**Two-axis tracking gimbal for telescopes and optical links**

**Who and why**
- Observatories and laser-link stations need a mount that follows stars and satellites smoothly, and carries different instruments on the same pier.
- Volume: 20 a year.

**What it carries**
- 363 kg, balanced about the elevation axis.
- Room for an instrument 750 mm wide that sweeps 700 mm about that axis.
- Two opposite mounting faces, each at least 750 x 500 mm. Customers' fixtures use M12 T-nuts in 14 mm slots (DIN 650) at 101.6 mm pitch.
- 24 V, 5 A and Ethernet at the instrument.

**Motion**
- Azimuth: 330 degrees each way. Elevation: horizon to horizon, with a choice of 10 to 90 degrees for telescopes.
- 50 degrees/s on both axes.
- Azimuth torque: 230 N m lasting, 340 N m for 3 s. Elevation: 120 and 220 N m.
- Angle resolved to 0.1 arcsecond. Position known at switch-on, even if the mount was turned while dead.
- First natural frequency of 10 Hz or more, loaded.

**Safety**
- The site's stop buttons or a loss of mains bring both axes to rest.
- Elevation can be locked for loading and storms, against 900 N m.

**Site**
- Existing piers: six M24 and six M16 bolts, alternating, on a 766 mm circle.
- One 115 V, 15 A single-phase outlet (1,725 W).
- Outdoors, rain, -20 to +50 °C.
- Bare gimbal: 850 kg at most, for the dome hoist.
- Nothing on the bare gimbal higher than 1,650 mm above the pier; the turning base stays within a 1,700 mm circle.

**Service**
- Electronics and azimuth joint can be reached with the gimbal on its pier.

# The design

**What the brief really loads**

The payload is balanced, so the motors work against inertia, wind and friction. Its weight is 363 x 9.81 = 3.6 kN, which is little for a structure this size. Stiffness, smoothness and squareness decide the design.

I first consider one arm with the instrument hung from its side. The load's centre would lie 512 mm from the bearing pair, giving 1.8 kN m. With rows 21.7 mm apart, that puts about 84 kN on each row. A fork with a pair on either side halves the weight and removes the moment, so I take the fork.

The elevation axis sits 1,168 mm above the pier. A trough between the strut decks has its floor at 336 mm, which leaves 832 mm for the 700 mm sweep. The lower sockets begin 432 mm from the middle, outside the 375 mm half-width of the instrument.

**No gears between motor and sky**

A gear with 0.02 mm of backlash at 250 mm radius loses 0.02/250 rad, or 16.5 arcseconds. That is hopeless against 0.1, so both axes are direct drive.

Each motor is a flat ring of 32 magnets facing 24 coils on a toothless steel ring, so there is no cogging. The azimuth magnets span radii of 158 to 243 mm, an area of 0.107 m². At a mean radius of 0.2 m, 230 N m asks for 10.7 kPa of shear. Elevation asks for 9.3 kPa from its smaller ring. The air gap is 1.5 mm. I estimate that the azimuth rings attract each other with 4.4 kN, so three M12 screws in the bearing plate let the joint close gently and part it again.

A 26-bit absolute ring of 255 mm on each axis resolves 360 x 3,600/2^26 = 0.02 arcsecond. Azimuth turns more than once, so one encoder reading can mean two places. A latching reed switch flips as the axis passes zero, powered or not, and settles which.

**Bearings and heat**

Azimuth runs on one bought four-point slewing ring with a 577 mm ball circle. The motor lies inside it and the encoder nearest the centre. The bearing plate seats slewing ring and coils on one milled face, so the plate adds no height error between them.

Elevation has two thin-section four-point bearings a side, 165.1 mm in the bore. The inner spacer is 0.10 mm shorter than the outer one: 0.09 takes up the bearings' play and 0.01 preloads them. The right pair is fixed and holds the motor gap. The left pair slides 1 mm each way. From +20 to -20 °C the aluminium table shrinks 944 x 6e-6 x 40 = 0.23 mm more than the stainless base, and fixed bearings at both ends would have to absorb that.

I expect the azimuth winding to lose 600 W at lasting torque. Four heat sinks of 0.15 K/W each, in parallel, run 22 K above the air in the box. The elevation winding loses 400 W into its housing, which has no fan.

**Squaring a tall fork**

A welded fork would need both bearing seats bored in one setting with the slewing seat, over a metre below. Instead each foot plate stands on six struts with ball ends, enough to fix its six freedoms and no more. The M48 x 1.5 thread moves a ball 0.04 mm for ten degrees of turn. Once the axes are square, lock rings and socket caps hold everything.

The tubes are S355, 57 mm across with a 6 mm wall. The weakest section is the ball neck, 23 mm with a 16 mm cable bore. A stop at full speed pulls about 5 kN, and 5,000/214 mm² = 23 MPa. The bore passes a network cable with its plug on.

**Materials and making, at twenty a year**

The base box is 5 mm stainless sheet, laser-cut, folded and welded round a rolled drum, then milled at its bearing seat and painted. A cast iron box would need a pattern, and at a 10 mm wall would weigh about twice as much. The floor flange is mild steel, 836 x 38 mm, milled and nickel plated.

Table, housings and foot plates are milled 6061. The two 32 mm table skins weigh 74 kg; in steel they would weigh 215 kg and take the gimbal past its mass limit. The table is 880 x 558 x 152 mm, with nine T-slots a face over ribs and webs. At a slot only 9 mm of skin is left. The payload's bending moment of about 0.9 kN m gives 9.4 kN in each skin, or 2 MPa there. Both trunnion seats are bored last, in one setting of the joined table.

Trunnions, bearing cartridges and ring nuts are turned steel. Drives, supplies, encoders, bearings, magnets and coils are bought.

**Nearly two turns of cable**

Slip rings would turn for ever, but the brief asks for 660 degrees, and I don't want network and stop signals on brushes. Three coil cords rise through a hollow mast into a printed tray, where they wind and unwind. A loose stop ring round the mast is carried along by a dog on the box until it meets a fixed lug, which gives nearly two turns. Its buffers take the 75 J of the loaded fork with 11 kN at 150 mm, or 1,650 N m, and pins carry that through the mast to the flange. A motor still pushing with 340 N m over the buffers' 14 mm adds 340 x 14/150 = 32 J, so buffers and pins have yet to be worked out for about 107 J.

In elevation, two dampers of 112 J meet a striker; the loaded table carries about 30 J. Their blocks have a second set of seats for 10 to 90 degrees. A 16 mm stow pin locks the table every 18 degrees.

Mains goes no higher than the base box. The cables of elevation motor, elevation encoder and payload run inside four struts, at 48 V or less.

**Putting it together and getting back in**

Flange, slewing ring, mast and magnets are built up as one unit. The finished box, with the coils already under it, comes down on them and is bolted from above through a 512 mm well in the trough and key holes round it. Encoder ring, stop and cable tray follow through the same well. Next come struts, foot plates, and the table with both housings as one lift.

Afterwards the trough's lid comes off with two screws. Two equipment trays slide out through hatches in the back wall.

**Check against the brief**

- Payload, 363 kg: to be tested. Table skins and ball necks are lightly stressed, but the elevation bearings, which on the right also hold the motor's magnetic pull, still have to be checked against their ratings.
- Instrument room: met, 832 mm to the trough floor, 813 mm to its sloping flank at the instrument's edge, and 865 mm between sockets.
- Mounting faces and T-slots: met, 880 x 558 mm.
- Payload's 24 V and network: met, a 5 A supply and a network switch feed sockets in the table's rear web.
- Travel: met, 330 degrees each way in azimuth and 0 to 180 in elevation, including the telescope's range of 10 to 90.
- Speed and torque: elevation's lasting torque at +50 is missed, and so are both peak torques at full speed. Even alone, azimuth's takes 600 x (340/230)² + 297 = 1,608 W and elevation's 400 x (220/120)² + 192 = 1,536 W, but the motor supply gives 1,334 W; both wait for the capacitor bank described under the outlet's peak. The rest is to be tested. The elevation motor is the weak spot. With 0.7 m² of housing at 10 W/m²K, 400 W gives a rise of 57 K, so about 107 °C on a still day at +50, and the winding is hotter still. A thermistor in it reports to the interface board, which can open the stop loop. Before release, a ventilated guard with its own fans must enclose this housing, to cool it and keep hands off the hot metal; the airflow for +50 has to be worked out.
- Resolution: met, 0.02 arcsecond. Position at switch-on: met by switch and encoder together.
- 10 Hz: to be tested, loaded, on a real pier.
- Outlet, lasting: to be tested. Motors 1,305 W, payload 120 W and logic 96 W, at 90 % efficiency, draw 1,690 W of 1,725, which leaves only 35 W for the drives' own losses. Brake coils and the guard's fans must fit within the 96 W counted for logic, of which the box's six fans already take 34 W; whether they do is still to be checked.
- Outlet, peak: missed. Both peaks at full speed take 3,150 W, which would be about 30 A from the wall for 3 s. The outlet leaves the motors 1,725 x 0.9 - 216 = 1,336 W, so the motor supply's current limit is set to 27.8 A, or 1,334 W at 48 V. Beyond that the rail sags and the drives can drop out. Before release, a self-discharging capacitor bank on the 48 V rail must give the other 1,816 W for 3 s, at least 5.5 kJ; its size, and the lowest voltage at which the motors still reach their peaks, have to be worked out.
- Stopping: missed. Relays short the windings when torque or mains fails, with the run-down time to be tested, but there is no brake, so a dead azimuth axis can creep in wind. Before release, each axis needs a spring-applied brake that closes after a stop or when mains fails, with a hand release for service; its torque has to be worked out from the wind load.
- Elevation lock: 900 N m at 142 mm is 6.3 kN, or 32 MPa of shear in the pin; to be proved by a pull test.
- Pier: the hole pattern is met, with six 26 mm and six 18 mm holes alternating on a 766 mm circle; getting bolts and a wrench in under the box is still to be tried.
- Rain and temperature: to be tested. The fans' 220 m³/h at free flow lets the box run at least 11 K above outside. At +50 that puts drives and supplies in 61 °C or more; their ratings at that heat must be checked before release, and stronger fans or larger units fitted if they fall short.
- Mass: to be tested. I budgeted 660 kg; the pieces add up to about 740 kg, which leaves 110 kg under the limit for the brakes, the guard and the capacitor bank that the model still lacks, and whose weights are still open.
- Height: met, 1,457 mm as a table corner passes the top. Swept circle: met, 1,524 mm.
- Service access: met by lid and hatches for all that is drawn. Room within their reach must still be found for the azimuth brake and the capacitor bank.

design.py (build123d, millimetres) builds the pieces and their assembly, and ends with product, the parts list, where each made piece names the folder of its shop programs. Its other words: bodies: what moves as one, the first standing still; joins: how the copies of a body hold; joints: a tree, each at 0 in the pose drawn; holds_by: the pair that keeps a setting, or hand, or load; stops: copies that meet at the end of a range; followers: pushed along until they touch; cables: drawn only; order: each copy with the way it comes from, and how far; show: about six seconds of the product at work; stands: false if it is held, hung or bolted down; mounted: what a wall, door or bench holds; pushed: stays until it is moved on; yearly: how many are made in a year; spec: the ratings, loads, sizes and flows of such a product; drives: what moves each axis; tools: tool points with their payload; tolerances: datums, sizes and fits that matter, by piece. Part 1 of 4:

FILE: design.py
"""Two-axis direct-drive tracking gimbal: welded base box on a slewing ring, two six-strut trusses, T-slot table."""

from functools import cache
from math import acos, atan2, ceil, cos, degrees, dist, hypot, radians, sin, sqrt, tan
from typing import NamedTuple

from build123d import *


# ---------------------------------------------------------------- axes
AXIS_Z = 1168
TILT = 18
AZIMUTH_TRAVEL = 330  # each way
TABLE_RANGE, TELESCOPE_RANGE = (0, 180), (10, 90)  # of the elevation
FIT = 0.15  # a pilot is this much under its bore
CLOSE_FIT = 0.04  # the same on mast and trunnions, which carry the axes' encoder rings and bearings
CLOCKING_D = 8.05  # for an 8 mm dowel that only clocks a piece which such a pilot centres
LEAD = 0.5  # lead-in chamfer

# ---------------------------------------------------------------- floor flange and slewing ring
FLANGE_D, FLANGE_T, FLANGE_EDGE = 836, 38, 1.5
PIER_R = 383
RELIEF_ID, RELIEF_OD, RELIEF_DEPTH = 200, 490, 22
DUCT_D, DUCT_Z, DUCT_ANGLE, PLUG_FLAT_R = 24, 16, 7.5, 412  # the cords' way in from the back of the rim
SLEW_BALL_D, SLEW_ID, SLEW_OD, SLEW_RING_H = 577, 517, 637, 42
SLEW_INNER_R, SLEW_OUTER_R, SLEW_BOLTS = 272, 305, 20
PARTING_ANGLES, GREASE_ANGLES, SERVICE_ANGLE = (45, 171, 279), (135, 315), 225  # between the outer ring's screws
GREASE_WAY_D, SERVICE_HOLE_D = 4, 22
SLEW_GROOVE_OD, SLEW_GROOVE_DEPTH = 581, 4

# ---------------------------------------------------------------- joint parts
BORE_D = 127
PILOT_D, PILOT_DEPTH = 163, 8.5
HUB_H, HUB_D, HUB_BOLT_R, HUB_SINK = 34, 253, 73, 9
ROTOR_ID, ROTOR_Z, ROTOR_T, ROTOR_BOLT_R = 190, 1, 8, 105
POLES, COILS = 32, 24
NEST, NEST_PLAY = 1, 0.2  # pockets that locate magnets and coils for bonding
MAGNET_T, MAGNET_CORNER, MAGNET_GAP, AIR_GAP, COIL_T = 13, 3, 3, 1.5, 14.5
STATOR_ID, STATOR_T, STATOR_PLAY = 296, 8, 0.5
SENSOR_D, SENSOR_H, SENSOR_OUT = 5, 8, 8  # a thermistor between the noses of two coils
MAGNET_Z = ROTOR_Z + ROTOR_T - NEST
COIL_Z = MAGNET_Z + MAGNET_T + AIR_GAP
STATOR_Z = COIL_Z + COIL_T - NEST
WALL_Z = STATOR_Z + STATOR_T
SCALE_D, SCALE_ID, SCALE_T, SCALE_BOLT_R = 255, 235, 10, 122.5
SCALE_Z, SCALE_PLAY, RIDE_HEIGHT = HUB_H - SCALE_T, 0.4, 0.8  # the ring is centred with a dial gauge, and the head set by its bracket
HEAD_SIZE, HEAD_Z, HEAD_PITCH = (17, 36, 16.5), 21, 18
HEAD_X = (SCALE_D + HEAD_SIZE[0]) / 2 + RIDE_HEIGHT
BRACKET_Z, BRACKET_T, BRACKET_X, BRACKET_W = 56, 4, (127, 178), 59
LEG_X, LEG_W = (129, 145), 30
BRACKET_BOLT_X, BRACKET_BOLT_PITCH = 168, 36
HEAD_SLOT_X, HEAD_SLOT_W = (126, 156), 82


class Motor(NamedTuple):
    """An axial-flux motor. A coil is drawn round two circles, each (distance from the axis, radius)."""
    rotor_d: float
    magnet_r: float
    magnet_l: float
    stator_d: float
    bolt_r: float
    coil_in: tuple
    coil_out: tuple
    winding: float


AZ_MOTOR = Motor(496, 200.5, 85, 510, 247, (171, 21), (224, 28), 17)
EL_MOTOR = Motor(440, 185, 60, 448, 216, (171, 21), (197, 24.5), 15)
AZ_LEAD_ANGLE, EL_LEAD_ANGLE = -90, -105
MOTOR_PLUG, MOTOR_PLUG_PITCH, AZ_PLUG_AT, EL_PLUG_AT = (40, 16, 14), 28, (0, -205), (-70, -255)
SINK, SINK_R, SINK_FOOT, SINK_BOLT, SINK_FAN = (160, 62, 74), 215, (86, 4), (60, 37), (25, 60)  # over the azimuth stator

# ---------------------------------------------------------------- azimuth stop, cable mast and plug box, all
MAST_D, MAST_BORE, MAST_SINK, MAST_NECK_D, MAST_NECK_Z, MAST_BOLT_R = 126, 80, 6, 110, 132, 47.5
MAST_PIN_D, MAST_PIN_L, FOOT_PIN_ANGLES, CAP_PIN_ANGLES, HUB_RELIEF = 10, 24, (105, 195, 285), (0, 60, 180, 300), (200, 1)
STOP_RING_D, STOP_T, STOP_PLAY, STOP_END_PLAY, STOP_R, STOP_EYE_D = 164, 20, 0.6, 0.7, 150, 50
BUFFER_D, BUFFER_H, BUFFER_PIN_D = 54, 25, 20
DOG = (60, 35, 15)  # along the radius, high, thick
MAST_CAP_D, MAST_LUG = 130, ((0, 26), (160, 7))  # the lug is drawn round two circles
MAST_TOP = MAST_NECK_Z + STOP_T + STOP_END_PLAY
STOP_TRAVEL = 166
GLAND_D, GLAND_ACROSS, GLAND_H, GLAND_STUD = 32, 36, 28, 10
PLUG_BOX, PLUG_ROOM, PLUG_ROOM_CORNER = (140, 36, 65), (110, 28), 9
PLUG_PITCH, PLUG_PLATE_T, PLUG_BOLT_X, BASE_EARTH_X = 33, 5, 62, 40
PLUG_HOLE_D, PLUG_SCREW, PLUG_FLANGE, PLUG_L = 24, (12, 9.5), (31, 26, 2), 30  # D-series panel socket, lying on its side


class Cord(NamedTuple):
    """A coil cord through the azimuth axis: its place in the glands, its side in the duct, and its coil's radius and heights."""
    d: float
    colour: str
    seat: tuple
    side: int
    r: float
    z: tuple


MAINS, NETWORK, STOP_LOOP = CORDS = [
    Cord(9.5, "black", (0, -4.5), 0, 77, (232, 285)),
    Cord(6, "blue", (-4.5, 5), 1, 58, (243, 296)),
    Cord(5, "yellow", (4.5, 5), -1, 44, (251, 296)),
]

# ---------------------------------------------------------------- cable wrap and sector switch, all
WRAP_TURNS, WRAP_GLAND_AT = 5, (-125, 58, 290)
WRAP_Z = MAST_TOP + STOP_T
WRAP_CORE_D, WRAP_GUARD_D, WRAP_WALL, WRAP_SLOT = 64, 210, 3, 14  # the coils close to 69 inside and open to 198 outside
WRAP_FLOOR_Z, WRAP_RIM_Z, WRAP_CORE_Z = 227, 277, 310
WRAP_FEET, WRAP_FOOT_W, WRAP_FOOT_T, WRAP_DRIVER_D = ((70, 0), (57, 120), (57, 240)), 16, 6, 11  # radius and angle of each screw
WRAP_ARM_X, WRAP_ARM_Y, WRAP_ARM_Z, WRAP_BOLT_X, WRAP_BOLT_Y, WRAP_SEAT = -254, (-40, 90), (238, 325), -243, (-25, 55), (38, 110)
SECTOR_SWITCH, SECTOR_PITCH, SECTOR_Z, SECTOR_GAP, SECTOR_MAGNET = (52, 20, 12), 40, 255, 4, (10, 5)

# ---------------------------------------------------------------- base box
SHEET, BEND_R = 5, 7
BOX_X, BOX_Y, BOX_Z, DECK_Z = 660, 381, 155, 409
TROUGH_X, TROUGH_Z = 356, 336
DECK_X = TROUGH_X + DECK_Z - TROUGH_Z  # flanks of 45 degrees
BELLY_X, BELLY_Y, BELLY_Z = 269, 209, 65  # where the creases of the underside meet the drum
DRUM_D, DRUM_Z, DRUM_TOP = 682, 45, 140
WELD_GAP, SEAL_SQUEEZE = 0.05, 1
SEAT_Z, SEAT_DEPTH, PLATE_T, PLATE_ID = FLANGE_T + WALL_Z, 3, 15, 260  # the encoder ring passes the bore
PLATE_D = DRUM_D - 2 * SHEET - 2 * WELD_GAP
PLATE_Z = SEAT_Z - SEAT_DEPTH
PLATE_TOP = PLATE_Z + PLATE_T
RIB_Y, RIB_X, RIB_FOOT_X, RIB_FOOT_Y = 264, 270, 201, 195
BAY_X, WINDOW_W, WINDOW_Z, WINDOW_H, WINDOW_R = 475, 320, 180, 125, 12
CROSS_WINDOW_W, RUN_Y, RUN_Z, RIB_EARTH_Z = 380, 224, (250, 298), 210
GROMMET_D, RIB_GROMMET_BORE, CABLE_GROMMET_BORE, GROMMET_WALL, GROMMET_SQUEEZE = 32, 26, 8, 4, 0.15
HATCH_LAP, HATCH_T, HATCH_PITCH, GASKET_T, GASKET_SQUEEZE, DRAIN_R = 18, 3, 140, 3, 1, 10
LID_T, LID_PLAY, LID_END_PLAY, LID_SLIDE, LID_SEAL, LID_SEAL_W = 3, 0.5, 1.5, 16, (348, 372), 8  # the trough's floor lifts off
LID_TAB_X, LID_TAB_W, LID_BOLT_Z, WELL, WELL_CORNER = 237, 50, 315, 512, 12
HOOK_STEM, HOOK_TOE, HOOK_H, HOOK_RAMP, HOOK_PLAY = 30, 14, 15, (9, 1.5), 1
HOOKS = [(i * x, y) for x, y in ((326, -320), (326, -20), (326, 300), (140, -335)) for i in (1, -1)]
LID_Z = TROUGH_Z - LID_T
FRAME_Z = LID_Z - GASKET_T + GASKET_SQUEEZE
FRAME_X = TROUGH_X - TROUGH_Z + FRAME_Z
VENT_X, VENT_D, VENT_FRAME, VENT_FRAME_T, VENT_PITCH, FAN_DEPTH, BAFFLE_X = 66, 116, 124, 5, 105, 38, 195
PAD_T, PAD_X, PAD_Y = 15, (434, 648), 175
TRAY_W, TRAY_L, TRAY_T, TRAY_KEEPER = 284, 564, 5, (128, 272)
RUNNER_LEG, RUNNER_PLAY, KEEPER_SLOT, KEEPER_FLARE = 30, 1, 8, 3
TRAY_EAR_W, TRAY_EAR_H, TRAY_EAR_BOLT, RIB_LUG = 24, 50, (131, 39), (38, 22)
RUNNER_X = TRAY_W / 2 + RUNNER_PLAY + SHEET
TRAY_Z = WINDOW_Z + SHEET + TRAY_T
BUTTON_X, BUTTON_Z, BUTTON_HOLE_D, BUTTON_NUT_T = 237, 245, 22.5, 6

# ---------------------------------------------------------------- struts
SOCKET_D, SOCKET_H, SOCKET_FLOOR, SOCKET_HOLE_D, SOCKET_EDGE = 75, 40, 6, 32, 1
SOCKET_BOLT = (22, 21)
CAP_LIFT, CAP_SPLIT, HEEL_X, CAP_PIN_X = 0.4, 0.3, 32, 26
DECK_BOLT_R, DECK_SINK, DECK_SOCKET_ANGLE = 30, (13.5, 8), 135
DECK_CAP_TURN, DECK_PIN_R = 30, 28  # a deck cap's heel and dowel are turned away from the strut's lean, with a screw this far to each side
KEY_ACROSS, KEY_DEPTH, SPANNER_HOLE_D = 17, 14, 3
BALL_D, BALL_Z, NECK_D, NECK_FILLET = 45, 29, 23, 3
COLLAR_Z, COLLAR_T, COLLAR_D, COLLAR_EDGE = 35, 3, 58, 2
STRUT_THREAD, STRUT_PITCH, STUD_L, STUD_RELIEF, CABLE_BORE = 48, 1.5, 30, 3, 16
RELIEF_CUT = 1.2  # of a thread's relief
THREAD_ROOT = STRUT_THREAD / 2 - RELIEF_CUT
TUBE_D, TUBE_WALL, TUBE_THREAD_L, TUBE_RELIEF_L, TUBE_RELIEF_D = 57, 6, 31, 4, 48.5
SHORT_TUBE, LONG_TUBE = 279, 297
LOCK_D, LOCK_T = 54, 8
LOW_X, LOW_Y, LOW_CAPS, HIGH_CAPS = (470, 610), (215, 343), (-1, -1, 1), (1, -1, 1)  # caps face outward (1) or inward (-1)
HIGH_X, HIGH_Y = (508, 584), (95, 228)

# ---------------------------------------------------------------- foot plates and housings
FOOT_X, FOOT_Z, FOOT_T, FOOT_CORNER = (472, 620), 812, 50, 3
FOOT_ROW, FOOT_ROW_PITCH = 21, 25.4
HOUSING_R, WAIST, SHOULDER_Y, WAIST_R, HOUSING_EDGE = 266, (211, -162), -256, 30, 3
HOUSING_FOOT = FOOT_Z + FOOT_T - AXIS_Z
INNER_X, SEAM_X, OUTER_X = 490, 520, 602
HUB_X = 538
INNER_T, SHELL_T = SEAM_X - INNER_X, OUTER_X - SEAM_X
CAVITY_R, CAVITY_DEPTH, CAVITY_STEP = 243, HUB_X + WALL_Z - SEAM_X, 4
CHAMBER, CHAMBER_CORNER = ((70, -200), (118, -290)), 12  # its floor is level with the window's sill, so that water runs off
BOSS_D, BOSS_H, BOSS_NOTCH = 216, 7, (26, 70)
PORT_D, PORT_RECESS_D, PORT_RECESS = 165, 180, 5
RIM_R, MID_R, DOWEL_R, PORT_BOLT_R = 253.5, 158, 140, 100
LOWER_BOLTS = ((216, -191), (178, -229), (178, -292), (254, -292))
RECESS = 3
CABLE_WINDOW, CABLE_RECESS = ((67, -221), (108, -290)), ((75, -214), (120, -298))
HEAD_RECESS_X, HEAD_RECESS_W, HEAD_POCKET_X, HEAD_POCKET_W = (117, 200), 102, (125, 188), 86
CHANNEL_X, CHANNEL_Y, CHANNEL_BEND, CHANNEL_W, GROOVE_W, GROOVE_DEPTH = 150, -256, 28, 26, 10, 12
SHELL_FEET, INNER_FEET = ((552, 186), (584, 160)), (0, 90)  # screws from the foot plate
FOOT_DOWEL_Y, RISER = 205, (575, 88)

# ---------------------------------------------------------------- elevation bearings, all
BEARING_ID, BEARING_OD, BEARING_W = 165.1, 190.5, 12.7  # thin section, 6.5 x 7.5 x 0.5 inch
SPACER_T, INNER_LAND_D, OUTER_LAND_D, SPACER_PLAY, SPACER_EDGE = 9, 174, 181, 0.2, 0.3
BEARING_Z = (-2 * (SPACER_T + BEARING_W), -SPACER_T - BEARING_W)
END_PLAY, PRELOAD = 0.09, 0.01  # a bearing's own play along its axis; what the pair is squeezed beyond that, for 1 kN
INNER_SPACER_T = SPACER_T - END_PLAY - PRELOAD
RING_SHIFT = (SPACER_T - INNER_SPACER_T) / 2
INNER_RING_Z = (BEARING_Z[0] + RING_SHIFT, BEARING_Z[1] - RING_SHIFT)
CARTRIDGE_D, CARTRIDGE_FLANGE_D, CARTRIDGE_BOLT_R, PRELOAD_GAP = 215, 256, 120, 0.5
CLAMP_D, CLAMP_T, CLAMP_BOLT_R = 218, 5, 102
FLOAT, SLIDING_FIT = 1, 0.03  # the left pair's play each way along the axis, and in its bore
TRUNNION_D, TRUNNION_SINK = 179, 4
NUT_THREAD, NUT_PITCH, NUT_T, NUT_RELIEF, NUT_HOLE_R = 165, 1.5, 8, 3, 86

# ---------------------------------------------------------------- elevation stops and stow pin, in the left housing, all
ARM_D, ARM_W, ARM_R = 320, 46, 235
STRIKER_X, STRIKER_T, STRIKER_BOLT = (188, 228), 20, (210, 12)
DAMPER_D, DAMPER_L, DAMPER_BASE, DAMPER_R, DAMPER_Z = 43, 38, 6, 200, 32
STOP_BLOCK_W, STOP_BLOCK_H, STOP_BOLT_R, STOP_BOLT_ANGLE = 60, 48, (184, 216), 5
STOP_LEAD, OVERRUN = 28, 2  # degrees from a block to the striker as this meets the damper, and from there to the range's end
STOW_R, STOW_D, STOW_PLAY, STOW_HOLE_D, STOW_STEP, STOW_STROKE = 142, 16, 0.05, 16.3, 18, 13
STOW_T, STOW_RIM, STOW_NOSE_X, STOW_NOSE_PLAY, STOW_GAP = 18, 12, 128, 0.2, 2.5
WAIST_D, KNOB_D, KNOB_H, THUMB_D, THUMB_L, THUMB_Z = 12, 30, 14, 5, 16, 11

# ---------------------------------------------------------------- table
TABLE_X, TABLE_Y, TABLE_Z, SKIN_T, SKIN_CORNER = 440, 279, 76, 32, 12
SLOTS, SLOT_PITCH = 9, 101.6
SLOT_THROAT, SLOT_HEAD, SLOT_HEAD_H, SLOT_DEPTH = 14, 23, 9, 23  # DIN 650, 14 mm, for M12 nuts
CORE_Z = TABLE_Z - SKIN_T
TABLE_RIB_T, RIB_TIP, RIB_NOSE, RIB_BOLTS = 14, 275, 253, (60, 225)
RIB_HOLE_D, LAP_PLAY, LAP_EXTRA, LAP_CORNER = 56, 0.2, 4, 4
WEB_T, WEB_Y = 16, 117
BLOCK_Y, BLOCK_Z, BLOCK_T, BLOCK_CORNER = 127, 126, 36, 25
BLOCK_SKIN_BOLTS, BLOCK_SKIN_Z, BLOCK_WEB_Z = (80, 110), 60, 25
SKIN_PIN_X = SLOT_PITCH / 2
SLOT_X = [(k - SLOTS // 2) * SLOT_PITCH for k in range(SLOTS)]
OUTLET_X = [SLOT_X[1] + i * PLUG_PITCH / 2 for i in (-1, 1)]  # the payload's power and network

# ---------------------------------------------------------------- electrics: place on the tray, size, all
POWER_UNITS = {
    "Motor supply": ([(-50, -105)], (140, 290, 41)),
    "Payload supply": ([(80, -175)], (55, 160, 30)),
    "Mains filter": ([(80, 10)], (58, 90, 45)),
    "Plug row": ([(0, 238)], (190, 44, 20)),
}
DRIVE_UNITS = {
    "Servo drive": ([(-55, 130), (55, 130)], (92, 129, 50)),
    "Braking resistor": ([(-100, -130)], (40, 140, 20)),
    "Shorting relay": ([(-45, -150), (85, -150)], (45, 60, 40)),
}
UNITS = POWER_UNITS | DRIVE_UNITS
EAR, EAR_T = 14, 3
RAIL_Y, RAIL_L, RAIL_BOLT_X = 150, 240, 114
RAIL_UNITS = {"Breaker": (-92, 36, 70), "Contactor": (-48, 45, 80), "Logic supply": (13, 70, 55), "Safety relay": (63, 23, 95), "Network switch": (94, 30, 70)}
BOARD_AT, BOARD_SIZE, BOARD_T, BOARD_INSET, STANDOFF_H = (20, -40), (100, 70), 1.6, 5, 10
BOARD_PLUGS = {"J1": (-42, 12), "J2": (-20, -28), "J3": (20, -28), "J5": (44, -14)}  # supply and stop loop, azimuth drive, elevation drive, sector switch
EARTH_AT, EARTH_WASHER_T = (108, 238), 0.6

PITCH = {3: 0.5, 4: 0.7, 5: 0.8, 6: 1, 8: 1.25, 10: 1.5, 12: 1.75, GLAND_D: 1.5}  # the glands' thread is a fine one
CAP_HEAD = {3: 5.5, 4: 7, 5: 8.5, 6: 10, 8: 13, 10: 16}
UP, DOWN = (0, 0, 1), (0, 0, -1)
ON, UNDER = (Align.CENTER, Align.CENTER, Align.MIN), (Align.CENTER, Align.CENTER, Align.MAX)
BOTH = (1, -1)
OUTWARD = Plane((0, 0, 0), x_dir=(0, 1, 0), z_dir=(1, 0, 0)).location


# ================================================================ hole patterns
class Holes(NamedTuple):
    """Like holes: their mouths, the way these face, and a counterbore (diameter, depth) if they have one."""
    name: str
    at: list
    d: float
    depth: float
    kind: str = "drilled"
    through: bool = False
    sink: tuple = (0, 0)
    up: tuple = UP

    @property
    def core(self):
        """Diameter and depth of the drilled hole under a thread or a reamed seat."""
        if self.kind == "tapped":
            return round(self.d - PITCH[self.d] + 0.01, 1), self.depth + 2.5 * PITCH[self.d]
        return self.d - 0.15, self.depth + 1.5

    def mouths(self, below=0):
        return [Plane(Vector(p) - Vector(self.up) * below, z_dir=self.up).location for p in self.at]

    def seats(self, frame=Location()):
        """Where the heads of its screws bear."""
        return [frame * place for place in self.mouths(self.sink[1])]


def drill(*patterns):
    """Cuts hole patterns into the part that is being built."""
    for holes in patterns:
        blind = {"tapped": [(holes.d, holes.depth), holes.core], "reamed": [(holes.d, holes.core[1])]}
        steps = [*([holes.sink] if holes.sink[0] else []), *(blind[holes.kind] if holes.kind in blind and not holes.through else [(holes.d, holes.depth)])]
        tops = [0, *(depth for _, depth in steps)]
        with BuildPart(mode=Mode.PRIVATE) as hole:
            revolve(section([(0, 0), *(p for (d, depth), top in zip(steps, tops) for p in ((d / 2, -top), (d / 2, -depth))), (0, -tops[-1])]), Axis.Z)
        with Locations(*holes.mouths()):
            add(hole.part, mode=Mode.SUBTRACT)


def polar(r, angle, z=0):
    return (r * cos(radians(angle)), r * sin(radians(angle)), z)


def circle_of(r, count, z=0, start=0, skip=()):
    return [polar(r, a, z) for k in range(count) if (a := start + 360 * k / count) not in skip]


def fours(x, y, z=0, about=(0, 0)):
    return [(about[0] + i * x, about[1] + j * y, z) for i in BOTH for j in BOTH]


def mirrored(points):
    """A closed outline from its right half."""
    return [*points, *((-x, y) for x, y in reversed(points))]


def hub_bolts(z):
    """Eight screws that go right through hub and trunnion or mast."""
    return circle_of(HUB_BOLT_R, 12, z, skip=(0, 90, 180, 270))


def hub_keepers(z):
    """Four screws that hold the hub on its trunnion or mast."""
    return circle_of(HUB_BOLT_R, 4, z)


def hub_dowel(z):
    return [polar(HUB_BOLT_R, 15, z)]


def foot_pins(z):
    """With the hub's dowel they take the stop's blow from the mast into the flange, 9 kN each."""
    return [polar(HUB_BOLT_R, a, z) for a in FOOT_PIN_ANGLES]


def cap_pins(z):
    """They take the stop's 1650 N m from the cap into the mast, 14 kN at the most, and let the cap on one way only."""
    return [polar(MAST_BOLT_R, a, z) for a in CAP_PIN_ANGLES]


def wrap_bolts(z):
    return [polar(r, a, z) for r, a in WRAP_FEET]


def on_slewing_ring(angles, z=0):
    return [polar(SLEW_OUTER_R, a, z) for a in angles]


def rotor_dowel(z):
    return [polar(ROTOR_BOLT_R, 30, z)]


def bracket_bolts(z):
    return [(BRACKET_BOLT_X, j * BRACKET_BOLT_PITCH / 2, z) for j in BOTH]


def head_bolts(z, x=HEAD_X):
    return [(x, j * HEAD_PITCH / 2, z) for j in BOTH]


def sensor_at(motor, angle):
    return polar(motor.coil_out[0] + SENSOR_OUT, angle, STATOR_Z - SENSOR_H)


def motor_plug_bolts(z, about=(0, 0)):
    return [(about[0] + i * MOTOR_PLUG_PITCH / 2, about[1], z) for i in BOTH]


def stator_bolts(motor, z=0):
    """The winding's leads take the place of the twelfth."""
    return circle_of(motor.bolt_r, 12, z, skip=(270,))


def plug_screws(x, z):
    return [(x + j * PLUG_SCREW[0], -j * PLUG_SCREW[1], z) for j in BOTH]


def stop_angles(travel):
    """Where the two stop blocks stand for a range of the elevation."""
    return travel[0] - OVERRUN - STOP_LEAD, travel[1] + OVERRUN + STOP_LEAD


def stop_bolts(z, *blocks):
    return [polar(r, a, z) for a in sorted({block + j * STOP_BOLT_ANGLE for block in blocks for j in BOTH}) for r in STOP_BOLT_R]


def rim_bolts(z):
    return [*circle_of(RIM_R, 12, z, skip=(270,)), *((i * x, y, z) for x, y in LOWER_BOLTS for i in BOTH)]


def seam_dowels(z):
    return [(i * LOWER_BOLTS[0][0], SHOULDER_Y, z) for i in BOTH]


# ================================================================ sketches that several pieces share
def section(points, chamfers=(), size=LEAD):
    """Half section of a turned piece from (radius, height) points; the listed corners are chamfered."""
    with BuildSketch(Plane.XZ) as half:
        with BuildLine():
            Polyline(*points, close=True)
        make_face()
        if chamfers:
            chamfer([v for v in half.vertices() if any(dist((v.X, v.Y), points[k]) < 1e-6 for k in chamfers)], size)
    return half.sketch


def ring_section(bore, outside, height, edge=LEAD):
    return section([(bore / 2, 0), (outside / 2, 0), (outside / 2, height), (bore / 2, height)], range(4), edge)


def span(xs, width, corner):
    """A rounded rectangle between two x values."""
    with BuildSketch() as shape:
        with Locations((sum(xs) / 2, 0)):
            RectangleRounded(xs[1] - xs[0], width, corner)
    return shape.sketch


def trapezoid(half, corner):
    with BuildSketch() as shape:
        Polygon(*mirrored(half[::-1]), align=None)
        fillet(shape.vertices(), corner)
    return shape.sketch


def belt(first, second, grow=0):
    """The outline round two circles on the x axis, each (x, radius)."""
    (x0, r0), (x1, r1) = first, second
    r0, r1 = r0 + grow, r1 + grow
    turn = acos((r0 - r1) / (x1 - x0))
    a, b = (x0 + r0 * cos(turn), r0 * sin(turn)), (x1 + r1 * cos(turn), r1 * sin(turn))
    with BuildSketch() as shape:
        with BuildLine():
            Line((a[0], -a[1]), (b[0], -b[1]))
            ThreePointArc((b[0], -b[1]), (x1 + r1, 0), b)
            Line(b, a)
            ThreePointArc(a, (x0 - r0, 0), (a[0], -a[1]))
        make_face()
    return shape.sketch


def coil_outline(motor, grow=0):
    return belt(motor.coil_in, motor.coil_out, grow)


def magnet_outline(motor, grow=0):
    """A wedge that leaves an even gap to its neighbours."""
    taper, reach = radians(180 / POLES), motor.magnet_l / 2 + grow
    side = [(x, x * tan(taper) - MAGNET_GAP / 2 + grow) for x in (motor.magnet_r + reach, motor.magnet_r - reach)]
    with BuildSketch() as shape:
        Polygon(*side, *((x, -y) for x, y in reversed(side)), align=None)
        fillet(shape.vertices(), MAGNET_CORNER + grow)
    return shape.sketch


def lugged_disc(d, width, reach):
    """A disc with a round-nosed lug along +x."""
    with BuildSketch() as shape:
        Circle(d / 2)
        with Locations((reach / 2, 0)):
            SlotOverall(reach, width)
        fillet([v for v in shape.vertices() if abs(hypot(v.X, v.Y) - d / 2) < 1e-3 and abs(abs(v.Y) - width / 2) < 1e-3], 5)
    return shape.sketch


def at_height(z, sketch):
    return Plane.XY.offset(z) * sketch


# ================================================================ fixed base
PLUG_FLAT, RADIAL = Rot(Z=DUCT_ANGLE) * Pos(PLUG_FLAT_R, 0, FLANGE_T / 2) * OUTWARD, polar(1, DUCT_ANGLE)


def on_flat(x, z=FLANGE_T / 2):
    return tuple((PLUG_FLAT * Pos(x, z - FLANGE_T / 2)).position)


FLANGE_HOLES = [
    Holes("M24 pier bolts", circle_of(PIER_R, 6, FLANGE_T, 30), 26, FLANGE_T, through=True, sink=(48, 20)),
    Holes("M16 pier bolts", circle_of(PIER_R, 6, FLANGE_T), 18, FLANGE_T, through=True, sink=(28, 17)),
    Holes("jacking screws", circle_of(PIER_R, 12, FLANGE_T, 15), 10, FLANGE_T, "tapped", True),
    Holes("hub screws", hub_bolts(FLANGE_T - MAST_SINK), 8, 17, "tapped"),
    Holes("hub dowel", hub_dowel(FLANGE_T - MAST_SINK), 8, 10, "reamed"),
    Holes("mast pins", foot_pins(FLANGE_T - MAST_SINK), MAST_PIN_D, MAST_PIN_L / 2, "reamed"),
    Holes("slewing ring screws", circle_of(SLEW_INNER_R, SLEW_BOLTS, FLANGE_T - SLEW_GROOVE_DEPTH), 10, FLANGE_T - SLEW_GROOVE_DEPTH, "tapped", True),
    DUCT := Holes("cord duct", [on_flat(0, DUCT_Z)], DUCT_D, PLUG_FLAT_R - RELIEF_OD / 2 + 4, up=RADIAL),
    Holes("plug box screws", [on_flat(i * PLUG_BOLT_X) for i in BOTH], 6, 12, "tapped", up=RADIAL),
    BASE_EARTH := Holes("earth stud", [on_flat(BASE_EARTH_X)], 5, 10, "tapped", up=RADIAL),
]


def flange_outline():
    with BuildSketch() as shape:
        Circle(FLANGE_D / 2)
        with Locations(polar(PLUG_FLAT_R + 10, DUCT_ANGLE)):
            Rectangle(20, FLANGE_D, DUCT_ANGLE, mode=Mode.SUBTRACT)  # the plug box's seat
    return shape.sketch


def cord_channel():
    """From the ring-shaped relief to the bore under the mast."""
    return span((0, RELIEF_ID / 2 + DUCT_D), DUCT_D, 10)


def make_floor_flange():
    """The mast stands on the floor of its seat; the face under the hub is relieved, so that the hub's screws clamp the mast."""
    groove_z, mast_z, relief_r, relief_z = FLANGE_T - SLEW_GROOVE_DEPTH, FLANGE_T - MAST_SINK, HUB_RELIEF[0] / 2, FLANGE_T - HUB_RELIEF[1]
    with BuildPart() as flange:
        revolve(section([
            (MAST_BORE / 2, 0), (RELIEF_ID / 2, 0), (RELIEF_ID / 2, RELIEF_DEPTH),
            (RELIEF_OD / 2, RELIEF_DEPTH), (RELIEF_OD / 2, 0), (FLANGE_D / 2, 0), (FLANGE_D / 2, FLANGE_T), (SLEW_GROOVE_OD / 2, FLANGE_T),
            (SLEW_GROOVE_OD / 2, groove_z), ((SLEW_ID - FIT) / 2, groove_z), ((SLEW_ID - FIT) / 2, FLANGE_T), (relief_r, FLANGE_T),
            (relief_r, relief_z), (PILOT_D / 2, relief_z), (PILOT_D / 2, mast_z), (MAST_BORE / 2, mast_z)], (5, 6), FLANGE_EDGE), Axis.Z)
        with Locations(PLUG_FLAT):
            Box(FLANGE_D, 2 * FLANGE_T, 20, align=ON, mode=Mode.SUBTRACT)
        extrude(cord_channel(), RELIEF_DEPTH, UP, mode=Mode.SUBTRACT)
        drill(*FLANGE_HOLES)
        with Locations(*DUCT.mouths(DUCT.depth)):
            Cone(0, DUCT_D / 2, DUCT_D / 2 / tan(radians(59)), align=UNDER, mode=Mode.SUBTRACT)  # the drill's point
    return flange.part


HUB_HOLES = [
    HUB_BOLTS := Holes("through screws", hub_bolts(HUB_H), 9, HUB_H - PILOT_DEPTH, through=True, sink=(14, HUB_SINK)),
    HUB_KEEPERS := HUB_BOLTS._replace(name="keeper screws", at=hub_keepers(HUB_H)),
    ROTOR_BOLTS := Holes("rotor screws", circle_of(ROTOR_BOLT_R, 6, HUB_H), 6.6, HUB_H - ROTOR_Z - ROTOR_T, through=True, sink=(11, 7)),
    Holes("encoder ring screws", circle_of(SCALE_BOLT_R, 12, SCALE_Z, 15), 3, 8, "tapped"),
    Holes("shaft dowel", hub_dowel(PILOT_DEPTH), CLOCKING_D, 10, "reamed", up=DOWN),
    Holes("rotor dowel", rotor_dowel(ROTOR_Z + ROTOR_T), 6, 9, "reamed", up=DOWN),
]


def hub_section():
    face, rotor, scale = ROTOR_Z + ROTOR_T, (ROTOR_ID - FIT) / 2, (SCALE_ID - SCALE_PLAY) / 2
    return section([(BORE_D / 2, PILOT_DEPTH), (PILOT_D / 2, PILOT_DEPTH), (PILOT_D / 2, 0), (rotor, 0), (rotor, face), (HUB_D / 2, face),
                    (HUB_D / 2, SCALE_Z), (scale, SCALE_Z), (scale, HUB_H), (BORE_D / 2, HUB_H)], (2, 3, 5, 8, 9))


def make_hub():
    """Carries magnet ring and encoder ring on both axes; it seats on the end of its trunnion or mast."""
    with BuildPart() as hub:
        revolve(hub_section(), Axis.Z)
        drill(*HUB_HOLES)
    return hub.part


ROTOR_HOLES = [
    Holes("hub screws", circle_of(ROTOR_BOLT_R, 6, ROTOR_T), 6, ROTOR_T, "tapped", True),
    Holes("hub dowel", rotor_dowel(ROTOR_T), 6, ROTOR_T, "reamed", True),
]


def make_rotor(motor):
    """Soft steel ring with a shallow nest for each magnet; north and south poles alternate."""
    with BuildPart() as rotor:
        revolve(section([(ROTOR_ID / 2, 0), (motor.rotor_d / 2, 0), (motor.rotor_d / 2, ROTOR_T), (ROTOR_ID / 2, ROTOR_T)], (3,)), Axis.Z)
        nest = at_height(ROTOR_T, magnet_outline(motor, NEST_PLAY))
        extrude([face for k in range(POLES) for face in (Rot(Z=360 * k / POLES) * nest).faces()], -NEST, mode=Mode.SUBTRACT)
        drill(*ROTOR_HOLES)
    return rotor.part


def make_azimuth_rotor():
    return make_rotor(AZ_MOTOR)


def make_elevation_rotor():
    return make_rotor(EL_MOTOR)


COIL_ANGLES = [360 * (k + 0.5) / COILS for k in range(COILS)]
AZ_STATOR_HOLES = [
    AZ_STATOR_BOLTS := Holes("fixing screws", stator_bolts(AZ_MOTOR), 6.6, STATOR_T, through=True, up=DOWN),
    Holes("motor lead", [polar(AZ_MOTOR.bolt_r - 1, AZ_LEAD_ANGLE)], 12, STATOR_T, through=True, up=DOWN),
]
EL_STATOR_HOLES = [EL_STATOR_BOLTS := Holes("fixing screws", stator_bolts(EL_MOTOR), 6.6, STATOR_T, through=True, up=DOWN)]


def make_stator(motor, holes):
    """Toothless soft steel ring that closes the flux behind the coils, with a shallow nest for each in its underside."""
    with BuildPart() as stator:
        with BuildSketch():
            Circle(motor.stator_d / 2)
            Circle(STATOR_ID / 2, mode=Mode.SUBTRACT)
        extrude(amount=STATOR_T)
        nest = coil_outline(motor, NEST_PLAY)
        extrude([face for a in COIL_ANGLES for face in (Rot(Z=a) * nest).faces()], NEST, UP, mode=Mode.SUBTRACT)
        drill(*holes)
    return stator.part


def make_azimuth_stator():
    return make_stator(AZ_MOTOR, AZ_STATOR_HOLES)


def make_elevation_stator():
    return make_stator(EL_MOTOR, EL_STATOR_HOLES)


BRACKET_HOLES = [
    BRACKET_BOLTS := Holes("fixing screws", bracket_bolts(BRACKET_T), 5, BRACKET_T, through=True),
    HEAD_BOLTS := Holes("read head screws", head_bolts(BRACKET_T), 3.4, BRACKET_T + BRACKET_Z - HEAD_Z - HEAD_SIZE[2], through=True, sink=(6.5, 3.5)),
    Holes("sight hole for the set-up lamp", [(LEG_X[1] + 8, 0, BRACKET_T)], 12, BRACKET_T, through=True),
]


def make_head_bracket():
    with BuildPart() as bracket:
        extrude(span(BRACKET_X, BRACKET_W, 2), BRACKET_T)
        extrude(span(LEG_X, LEG_W, 2), HEAD_Z + HEAD_SIZE[2] - BRACKET_Z)
        drill(*BRACKET_HOLES)
    return bracket.part


MAST_FOOT, MAST_H = MAST_SINK + PILOT_DEPTH, MAST_TOP - FLANGE_T + MAST_SINK
MAST_HOLES = [
    Holes("through screws", hub_bolts(0), 9, MAST_FOOT, through=True, up=DOWN),
    Holes("keeper screws", hub_keepers(0), 8, MAST_FOOT, "tapped", True, up=DOWN),
    Holes("dowel", hub_dowel(0), 8, MAST_FOOT, "reamed", True, up=DOWN),
    Holes("flange pins", foot_pins(0), MAST_PIN_D, MAST_FOOT, "reamed", True, up=DOWN),
    Holes("cap screws", circle_of(MAST_BOLT_R, 6, MAST_H, 30), 8, 17, "tapped"),
    Holes("cap pins", [(-x, -y, z) for x, y, z in cap_pins(MAST_H)], MAST_PIN_D, MAST_PIN_L / 2, "reamed"),
]


def mast_section():
    foot, neck, neck_z = (PILOT_D - CLOSE_FIT) / 2, (MAST_NECK_D - STOP_PLAY) / 2, MAST_H - STOP_T - STOP_END_PLAY
    return section([(MAST_BORE / 2, 0), (foot, 0), (foot, MAST_FOOT), (MAST_D / 2, MAST_FOOT), (MAST_D / 2, neck_z), (neck, neck_z), (neck, MAST_H),
                    (MAST_BORE / 2, MAST_H)], (0, 1, 2, 4, 6, 7))


def make_mast():
    """Centres the azimuth hub, leads the cables up and is the journal of the stop ring."""
    with BuildPart() as mast:
        revolve(mast_section(), Axis.Z)
        drill(*MAST_HOLES)
    return mast.part


STOP_RING_HOLES = [Holes("buffer pin", [(STOP_R, 0, STOP_T)], BUFFER_PIN_D, STOP_T, "reamed", True)]


def make_stop_ring():
    """Greased lost-motion ring: the box's dog takes it along until it meets the mast cap's lug, which gives nearly two turns.
    Its two buffers give 14 mm together, and take the 75 J of the loaded fork at full speed with 11 kN."""
    with BuildPart() as ring:
        extrude(belt((0, STOP_RING_D / 2), (STOP_R, STOP_EYE_D / 2)), STOP_T, UP)
        Cylinder(MAST_NECK_D / 2, STOP_T, align=ON, mode=Mode.SUBTRACT)
        drill(*STOP_RING_HOLES)
    return ring.part


MAST_CAP_HOLES = [
    MAST_CAP_BOLTS := Holes("fixing screws", circle_of(MAST_BOLT_R, 6, STOP_T, 30), 9, STOP_T, through=True),
    Holes("cable gland", [(0, 0, STOP_T)], GLAND_D, STOP_T, "tapped", True),
    Holes("mast pins", cap_pins(STOP_T), MAST_PIN_D, STOP_T, "reamed", True),
    Holes("wrap tray screws", wrap_bolts(STOP_T), 5, 10, "tapped"),
]


def make_mast_cap():
    with BuildPart() as cap:
        with BuildSketch() as shape:
            Circle(MAST_CAP_D / 2)
            add(belt(*MAST_LUG))
            fillet([v for v in shape.vertices() if v.X > 0 and abs(hypot(v.X, v.Y) - MAST_CAP_D / 2) < 1e-3], 12)
        extrude(amount=STOP_T, dir=UP)
        drill(*MAST_CAP_HOLES)
    return cap.part


WRAP_TRAY_BOLTS = Holes("fixing screws", wrap_bolts(WRAP_FOOT_T), 5.5, WRAP_FOOT_T, through=True)
SECTOR_R = -WRAP_GLAND_AT[0] - SECTOR_SWITCH[2] - SECTOR_GAP
SECTOR_SEAT = Rot(Z=90) * Plane((-SECTOR_R, 0, SECTOR_Z - WRAP_Z), z_dir=(-1, 0, 0)).location


def make_wrap_tray():
    """Stands on the mast cap, above the stop. The coil cords come out through slots in its core and lie on its floor, inside its guard."""
    core, guard, wall = WRAP_CORE_D / 2, WRAP_GUARD_D / 2, WRAP_WALL
    floor, rim, top = (z - WRAP_Z for z in (WRAP_FLOOR_Z, WRAP_RIM_Z, WRAP_CORE_Z))
    with BuildPart() as tray:
        with BuildSketch(Plane.XZ) as half:
            Polygon((core - wall, 0), (core, 0), (core, floor - 20), (core + 16, floor - 4), (guard, floor - 4), (guard, rim), (guard - wall, rim), (guard - wall, floor),
                    (core, floor), (core, top), (core - wall, top), align=None)
            fillet([v for v in half.vertices() if v.Y > rim - 1], 1.2)
        revolve(axis=Axis.Z)
        for r, angle in WRAP_FEET:
            extrude(Rot(Z=angle) * span((core - wall + 1, r + WRAP_FOOT_W / 2), WRAP_FOOT_W, 1), WRAP_FOOT_T)
        for cord in CORDS:
            with Locations(Rot(Z=90 + degrees(atan2(*cord.seat[::-1]))) * Pos(core - 5, 0, cord.z[0] - cord.d / 2 - WRAP_Z)):
                Box(12, WRAP_SLOT, top, align=ON, mode=Mode.SUBTRACT)
        with Locations(SECTOR_SEAT):
            Cylinder(SECTOR_MAGNET[0] / 2 + wall, SECTOR_R - guard + 2, align=UNDER)
            Cylinder(SECTOR_MAGNET[0] / 2 + NEST_PLAY, SECTOR_MAGNET[1], align=UNDER, mode=Mode.SUBTRACT)
        drill(WRAP_TRAY_BOLTS, Holes("driver", wrap_bolts(floor), WRAP_DRIVER_D, 10, through=True))
    return tray.part


def plug_box_bolts(thick):
    return Holes("fixing screws", [(i * PLUG_BOLT_X, 0, thick) for i in BOTH], 6.6, thick, through=True)


def plug_box_outline():
    return span((-PLUG_BOX[0] / 2, PLUG_BOX[0] / 2), PLUG_BOX[1], 3)


def plug_room():
    return span((-PLUG_ROOM[0] / 2, PLUG_ROOM[0] / 2), PLUG_ROOM[1], PLUG_ROOM_CORNER)


def make_plug_box():
    """A frame between the flange's rim and the plug plate, in which the cords bend from their sockets into the duct."""
    with BuildPart() as box:
        extrude(plug_box_outline(), PLUG_BOX[2])
        extrude(plug_room(), PLUG_BOX[2], mode=Mode.SUBTRACT)
        drill(plug_box_bolts(PLUG_BOX[2]))
    return box.part


PLUG_PLATE_HOLES = [
    PLUG_PLATE_BOLTS := plug_box_bolts(PLUG_PLATE_T),
    Holes("sockets", [(cord.side * PLUG_PITCH, 0, PLUG_PLATE_T) for cord in CORDS], PLUG_HOLE_D, PLUG_PLATE_T, through=True),
    PLUG_TAPS := Holes("socket screws", [p for cord in CORDS for p in plug_screws(cord.side * PLUG_PITCH, PLUG_PLATE_T)], 3, PLUG_PLATE_T, "tapped", True),
]


def make_plug_plate():
    with BuildPart() as plate:
        extrude(plug_box_outline(), PLUG_PLATE_T)
        drill(*PLUG_PLATE_HOLES)
    return plate.part


# ================================================================ base box
def make_drum():
    with BuildPart() as drum:
        with BuildSketch():
            Circle(DRUM_D / 2)
            Circle(DRUM_D / 2 - SHEET, mode=Mode.SUBTRACT)
        extrude(amount=DRUM_TOP - DRUM_Z)
    return drum.part


SINKS = [Rot(Z=45 + 90 * k) * Pos(SINK_R, 0) * Rot(Z=90 if k % 2 else -90) for k in range(4)]  # their fans look toward the bays
SINK_BOLTS = Holes("fixing screws", fours(*SINK_BOLT, SINK_FOOT[1]), 4.5, SINK_FOOT[1], through=True)
PLATE_HOLES = [
    Holes("slewing ring screws", circle_of(SLEW_OUTER_R, SLEW_BOLTS, SEAT_DEPTH), 11, PLATE_T - SEAT_DEPTH, through=True, up=DOWN),
    Holes("stator screws", stator_bolts(AZ_MOTOR, SEAT_DEPTH), 6, PLATE_T - SEAT_DEPTH, "tapped", True, up=DOWN),
    Holes("motor lead", [polar(AZ_MOTOR.bolt_r - 1, AZ_LEAD_ANGLE, SEAT_DEPTH)], 14, PLATE_T - SEAT_DEPTH, through=True, up=DOWN),
    Holes("bracket and motor plug screws", [*bracket_bolts(SEAT_DEPTH), *motor_plug_bolts(SEAT_DEPTH, AZ_PLUG_AT)], 4, PLATE_T - SEAT_DEPTH, "tapped", True, up=DOWN),
    Holes("heat sink screws", [tuple((sink * Pos(p)).position) for sink in SINKS for p in fours(*SINK_BOLT, SEAT_DEPTH)], 4, PLATE_T - SEAT_DEPTH, "tapped", True, up=DOWN),
    Holes("parting screws", on_slewing_ring(PARTING_ANGLES, SEAT_DEPTH), 12, PLATE_T - SEAT_DEPTH, "tapped", True, up=DOWN),
    Holes("grease nipples", on_slewing_ring(GREASE_ANGLES, SEAT_DEPTH), 6, PLATE_T - SEAT_DEPTH, "tapped", True, up=DOWN),
]


def bearing_plate_outline():
    with BuildSketch() as shape:
        Circle(PLATE_D / 2)
        Circle(PLATE_ID / 2, mode=Mode.SUBTRACT)
        add(span((0, HEAD_SLOT_X[1]), HEAD_SLOT_W, 4), mode=Mode.SUBTRACT)
        with Locations(polar(SLEW_INNER_R, SERVICE_ANGLE)):
            Circle(SERVICE_HOLE_D / 2, mode=Mode.SUBTRACT)
    return shape.sketch


def make_bearing_plate():
    """Welded into the drum. One recess seats the slewing ring's outer ring and the stator.
    The ring is greased and its outer screws are checked from above; its inner screws pass under the service hole as the box is turned."""
    with BuildPart() as plate:
        extrude(bearing_plate_outline(), PLATE_T)
        with BuildSketch():
            Circle((SLEW_OD + FIT) / 2)
            Circle(STATOR_ID / 2 - STATOR_PLAY, mode=Mode.SUBTRACT)
        extrude(amount=SEAT_DEPTH, mode=Mode.SUBTRACT)
        drill(*PLATE_HOLES)
    return plate.part


def make_stop_dog():
    """Welded upright on the bearing plate; it drives the stop ring."""
    with BuildPart() as dog:
        Box(*DOG, align=(Align.CENTER, Align.MIN, Align.MIN))
    return dog.part


SIDE_SLOPE, END_SLOPE = atan2(BOX_Z - BELLY_Z, BOX_Y - BELLY_Y), atan2(BOX_Z - BELLY_Z, BOX_X - BELLY_X)


def make_belly(reach, slope, other_reach, other_slope):
    """A plate of the sloping underside; y runs down its slope. It meets its neighbours corner to corner, open outside for the weld."""
    def crease(y):
        drop = y * sin(slope) - SHEET * cos(slope)
        return other_reach - (drop + SHEET / cos(other_slope)) / tan(other_slope)

    top, centre = SHEET * cos(slope), (reach - SHEET * sin(slope)) / cos(slope)
    low, radius = (BOX_Z - BELLY_Z + 10) / sin(slope), DRUM_D / 2 + WELD_GAP
    with BuildPart() as plate:
        with BuildSketch():
            Polygon(*mirrored([(crease(top), top), (crease(low), low)]), align=None)
            Rectangle(2 * (other_reach - SHEET), 4 * low, mode=Mode.INTERSECT)
            with Locations((0, centre)):
                Ellipse(radius, radius / cos(slope), mode=Mode.SUBTRACT)
        extrude(amount=SHEET)
    return plate.part


def make_belly_side():
    return make_belly(BOX_Y, SIDE_SLOPE, BOX_X, END_SLOPE)


def make_belly_end():
    """Its two low corners are left open, so that water runs out of the box."""
    with BuildPart() as plate:
        add(make_belly(BOX_X, END_SLOPE, BOX_Y, SIDE_SLOPE))
        with Locations(*((i * BELLY_Y, (BOX_X - BELLY_X) / cos(END_SLOPE)) for i in BOTH)):
            Cylinder(DRAIN_R, SHEET, align=ON, mode=Mode.SUBTRACT)
    return plate.part


def wall_outline(sill):
    with BuildSketch() as shape:
        Polygon(*mirrored([(BOX_X, BOX_Z), (BOX_X, DECK_Z), (DECK_X, DECK_Z), (TROUGH_X - TROUGH_Z + sill, sill)]), align=None)
        fillet(shape.vertices().group_by(Axis.Y)[-1], BEND_R + SHEET)
    return shape.sketch


HATCH_BOLT_XY = [(i * HATCH_PITCH, j * (WINDOW_H + HATCH_LAP) / 2) for i in (-1, 0, 1) for j in BOTH]
WINDOWS = [(x, WINDOW_Z + WINDOW_H / 2) for x in (-BAY_X, 0, BAY_X)]
BACK_WALL_HOLES = [
    HATCH_TAPS := Holes("hatch screws", [(x + u, y + v, 0) for x, y in WINDOWS for u, v in HATCH_BOLT_XY], 5, SHEET, "tapped", True, up=DOWN),
    LID_TAPS := Holes("lid screws", [(i * LID_TAB_X, LID_BOLT_Z, 0) for i in BOTH], 5, SHEET, "tapped", True, up=DOWN),
    Holes("stop button", [(-BUTTON_X, BUTTON_Z, 0)], BUTTON_HOLE_D, SHEET, through=True, up=DOWN),
]


def make_front_wall():
    with BuildPart() as wall:
        extrude(wall_outline(TROUGH_Z), SHEET)
    return wall.part


def make_back_wall():
    """It ends under the trough's lid, so that rain runs off at the back."""
    with BuildPart() as wall:
        with BuildSketch():
            add(wall_outline(FRAME_Z - 2))
            with Locations(*WINDOWS):
                RectangleRounded(WINDOW_W, WINDOW_H, WINDOW_R, mode=Mode.SUBTRACT)
        extrude(amount=SHEET)
        drill(*BACK_WALL_HOLES)
    return wall.part


VENT_BOLTS = Holes("fixing screws", fours(VENT_PITCH / 2, VENT_PITCH / 2, VENT_FRAME_T), 3.4, VENT_FRAME_T, through=True)

HATCH_HOLES = [
    HATCH_BOLTS := Holes("fixing screws", [(u, v, HATCH_T) for u, v in HATCH_BOLT_XY], 5.5, HATCH_T, through=True),
    Holes("air", [(i * VENT_X, 0, HATCH_T) for i in BOTH], VENT_D, HATCH_T, through=True),
    VENT_TAPS := Holes("vent screws", [p for i in BOTH for p in fours(VENT_PITCH / 2, VENT_PITCH / 2, HATCH_T, (i * VENT_X, 0))], 3, HATCH_T, "tapped", True),
]


def hatch_outline():
    with BuildSketch() as shape:
        RectangleRounded(WINDOW_W + 2 * HATCH_LAP, WINDOW_H + 2 * HATCH_LAP, WINDOW_R)
    return shape.sketch


def make_hatch():
    """Air comes in through filters in the two outer hatches, passes trays and heat sinks, and leaves by the fans in the middle one."""
    with BuildPart() as hatch:
        extrude(hatch_outline(), HATCH_T)
        drill(*HATCH_HOLES)
    return hatch.part


def make_hatch_gasket():
    """Closed-cell foam, stuck to its hatch and drawn free."""
    with BuildPart() as gasket:
        with BuildSketch():
            add(hatch_outline())
            RectangleRounded(WINDOW_W, WINDOW_H, WINDOW_R, mode=Mode.SUBTRACT)
            with Locations(*HATCH_BOLT_XY):
                Circle(HATCH_BOLTS.d / 2, mode=Mode.SUBTRACT)
        extrude(amount=GASKET_T)
    return gasket.part


LOW_SOCKETS = [(LOW_X[0], LOW_Y[0]), (LOW_X[0], LOW_Y[1]), (LOW_X[1], LOW_Y[1])]


def deck_socket_bolts(z):
    return [polar(DECK_BOLT_R, j * DECK_SOCKET_ANGLE, z) for j in BOTH]


def deck_cap_bolts(z, hand=1):
    """They stand where a straight key passes the strut, which leans toward -y, or for the other hand toward +y."""
    return [polar(DECK_BOLT_R, hand * DECK_CAP_TURN * k, z) for k in (0, 2)]


def deck_cap_pin(z, hand=1):
    return polar(DECK_PIN_R, hand * DECK_CAP_TURN, z)


def deck_bolts(z, about=(0, 0)):
    """The screws of the three lower sockets of a corner."""
    return [(x + cap * u - about[0], y + v - about[1], z) for (x, y), cap in zip(LOW_SOCKETS, LOW_CAPS) for u, v, _ in (*deck_socket_bolts(0), *deck_cap_bolts(0))]


DECK_HOLES = [
    Holes("socket screws", [(x, j * y, z) for x, y, z in deck_bolts(0, (BOX_X, 0)) for j in BOTH], 9, SHEET, through=True),
    Holes("cable ways", [(LOW_X[0] - BOX_X, j * LOW_Y[0], 0) for j in BOTH], GROMMET_D, SHEET, through=True),
]


def make_deck():
    """End wall, strut deck and trough flank, folded from one sheet; its origin is the upper outer corner."""
    lean, edge, flank = SHEET * sin(radians(45)), DECK_X - BOX_X, (FRAME_X - BOX_X, FRAME_Z - DECK_Z)
    with BuildPart() as deck:
        with BuildSketch(Plane.XZ) as fold:
            Polygon((0, BOX_Z - DECK_Z), (0, 0), (edge, 0), flank, (flank[0] + lean, flank[1] - lean), (edge + SHEET * tan(radians(22.5)), -SHEET),
                    (-SHEET, -SHEET), (-SHEET, BOX_Z - DECK_Z), align=None)
            fillet([v for v in fold.vertices() if abs(v.Y + SHEET) < 1e-6], BEND_R)
            fillet([v for v in fold.vertices() if abs(v.Y) < 1e-6], BEND_R + SHEET)
        extrude(amount=BOX_Y - SHEET, both=True)
        drill(*DECK_HOLES)
    return deck.part


def make_trough():
    """The welded floor under the lid. The azimuth joint is finished and serviced through its well, and a key reaches the slewing ring's other screws through the holes round it."""
    screws = [*circle_of(SLEW_OUTER_R, SLEW_BOLTS), *on_slewing_ring(a + 90 for a in PARTING_ANGLES)]
    with BuildPart() as trough:
        with BuildSketch():
            Rectangle(2 * FRAME_X, 2 * (BOX_Y - SHEET))
            RectangleRounded(WELL, WELL, WELL_CORNER, mode=Mode.SUBTRACT)
            with Locations(*(p for p in screws if max(abs(p[0]), abs(p[1])) > WELL / 2)):
                Circle(SERVICE_HOLE_D / 2, mode=Mode.SUBTRACT)
            with Locations(*((x, y - HOOK_PLAY) for x, y in HOOKS)):
                RectangleRounded(SHEET + 2 * HOOK_PLAY, HOOK_STEM + LID_SLIDE + 2 * HOOK_PLAY, 1, align=(Align.CENTER, Align.MIN), mode=Mode.SUBTRACT)
        extrude(amount=SHEET)
    return trough.part


LID_X, LID_Y = FRAME_X + LID_Z - FRAME_Z - LID_PLAY, (SHEET + LID_END_PLAY - BOX_Y, BOX_Y - SHEET)
LID_TAB_Z = LID_BOLT_Z - 10 - LID_Z
LID_BOLTS = Holes("fixing screws", [(i * LID_TAB_X, BOX_Y + LID_T, LID_BOLT_Z - LID_Z) for i in BOTH], 5.5, LID_T, through=True, up=(0, 1, 0))


def make_trough_lid():
    """The trough's plain floor, with its seams in the creases. It slides forward until its hooks hold, and two screws in the back wall draw it home."""
    with BuildPart() as lid:
        with Locations((0, sum(LID_Y) / 2)):
            Box(2 * LID_X, LID_Y[1] - LID_Y[0], LID_T, align=ON)
        for i in BOTH:
            with BuildSketch(Plane.YZ.offset(i * LID_TAB_X)) as tab:
                Polygon((LID_Y[1], 0), (BOX_Y, 0), (BOX_Y, LID_TAB_Z), (BOX_Y + LID_T, LID_TAB_Z), (BOX_Y + LID_T, LID_T), (LID_Y[1], LID_T), align=None)
                fillet([v for v in tab.vertices() if dist((v.X, v.Y), (BOX_Y, 0)) < 1e-6], LID_T)
                fillet([v for v in tab.vertices() if dist((v.X, v.Y), (BOX_Y + LID_T, LID_T)) < 1e-6], 2 * LID_T)
            extrude(amount=LID_TAB_W / 2, both=True)
        drill(LID_BOLTS)
    return lid.part


def make_lid_hook():
    """Welded under the lid. The ramp on its toe goes under the trough and draws the lid down on its gasket."""
    catch, (run, drop) = FRAME_Z - SHEET - LID_Z, HOOK_RAMP
    with BuildPart() as hook:
        with BuildSketch():
            Polygon((0, 0), (0, catch), (run - HOOK_TOE, catch), (-HOOK_TOE, catch - drop), (-HOOK_TOE, -HOOK_H), (HOOK_STEM, -HOOK_H), (HOOK_STEM, 0), align=None)
        extrude(amount=SHEET)
    return hook.part


def make_lid_gasket():
    """Soft closed-cell foam, stuck to the lid and drawn free."""
    with BuildPart() as gasket:
        with BuildSketch():
            RectangleRounded(*(2 * side for side in LID_SEAL), 2 * LID_SEAL_W)
            RectangleRounded(*(2 * (side - LID_SEAL_W) for side in LID_SEAL), LID_SEAL_W, mode=Mode.SUBTRACT)
        extrude(amount=GASKET_T)
    return gasket.part


PAD_HOLES = [
    Holes("socket screws", deck_bolts(PAD_T, (PAD_X[0], PAD_Y)), 8, PAD_T, "tapped", True),
    Holes("cable way", [(LOW_X[0] - PAD_X[0], LOW_Y[0] - PAD_Y, PAD_T)], GROMMET_D, PAD_T, through=True),
]


def make_deck_pad():
    """Doubler under the three sockets of a corner, which are screwed into it from above."""
    with BuildPart() as pad:
        Box(PAD_X[1] - PAD_X[0], BOX_Y - SHEET - PAD_Y, PAD_T, align=Align.MIN)
        drill(*PAD_HOLES)
    return pad.part


TRAY_BOLT_Z = TRAY_Z - TRAY_T + TRAY_EAR_BOLT[1]
LONG_RIB_HOLES = [Holes("tray screws", [(i * BAY_X + j * TRAY_EAR_BOLT[0], TRAY_BOLT_Z, 0) for i in BOTH for j in BOTH], 5, SHEET, "tapped", True, up=DOWN)]


def make_long_rib():
    """Two lugs in each outer window take a tray's screws."""
    end, pad_z, under = BOX_X - SHEET, DECK_Z - SHEET - PAD_T, FRAME_Z - SHEET
    flank = FRAME_X + SHEET * (sqrt(2) - 1) + WELD_GAP
    with BuildPart() as rib:
        with BuildSketch():
            Polygon(*mirrored([(RIB_FOOT_X, PLATE_TOP), (RIB_FOOT_X, DRUM_TOP), (end - 100, DRUM_TOP), (end, BOX_Z + 8), (end, pad_z),
                               (flank + pad_z - under, pad_z), (flank, under)]), align=None)
            with Locations(*WINDOWS):
                RectangleRounded(WINDOW_W, WINDOW_H, WINDOW_R, mode=Mode.SUBTRACT)
            with Locations(*((i * BAY_X + j * ((WINDOW_W - RIB_LUG[0]) / 2 + 2), TRAY_BOLT_Z) for i in BOTH for j in BOTH)):
                RectangleRounded(RIB_LUG[0] + 4, RIB_LUG[1], 3)
        extrude(amount=SHEET)
        drill(*LONG_RIB_HOLES)
    return rib.part
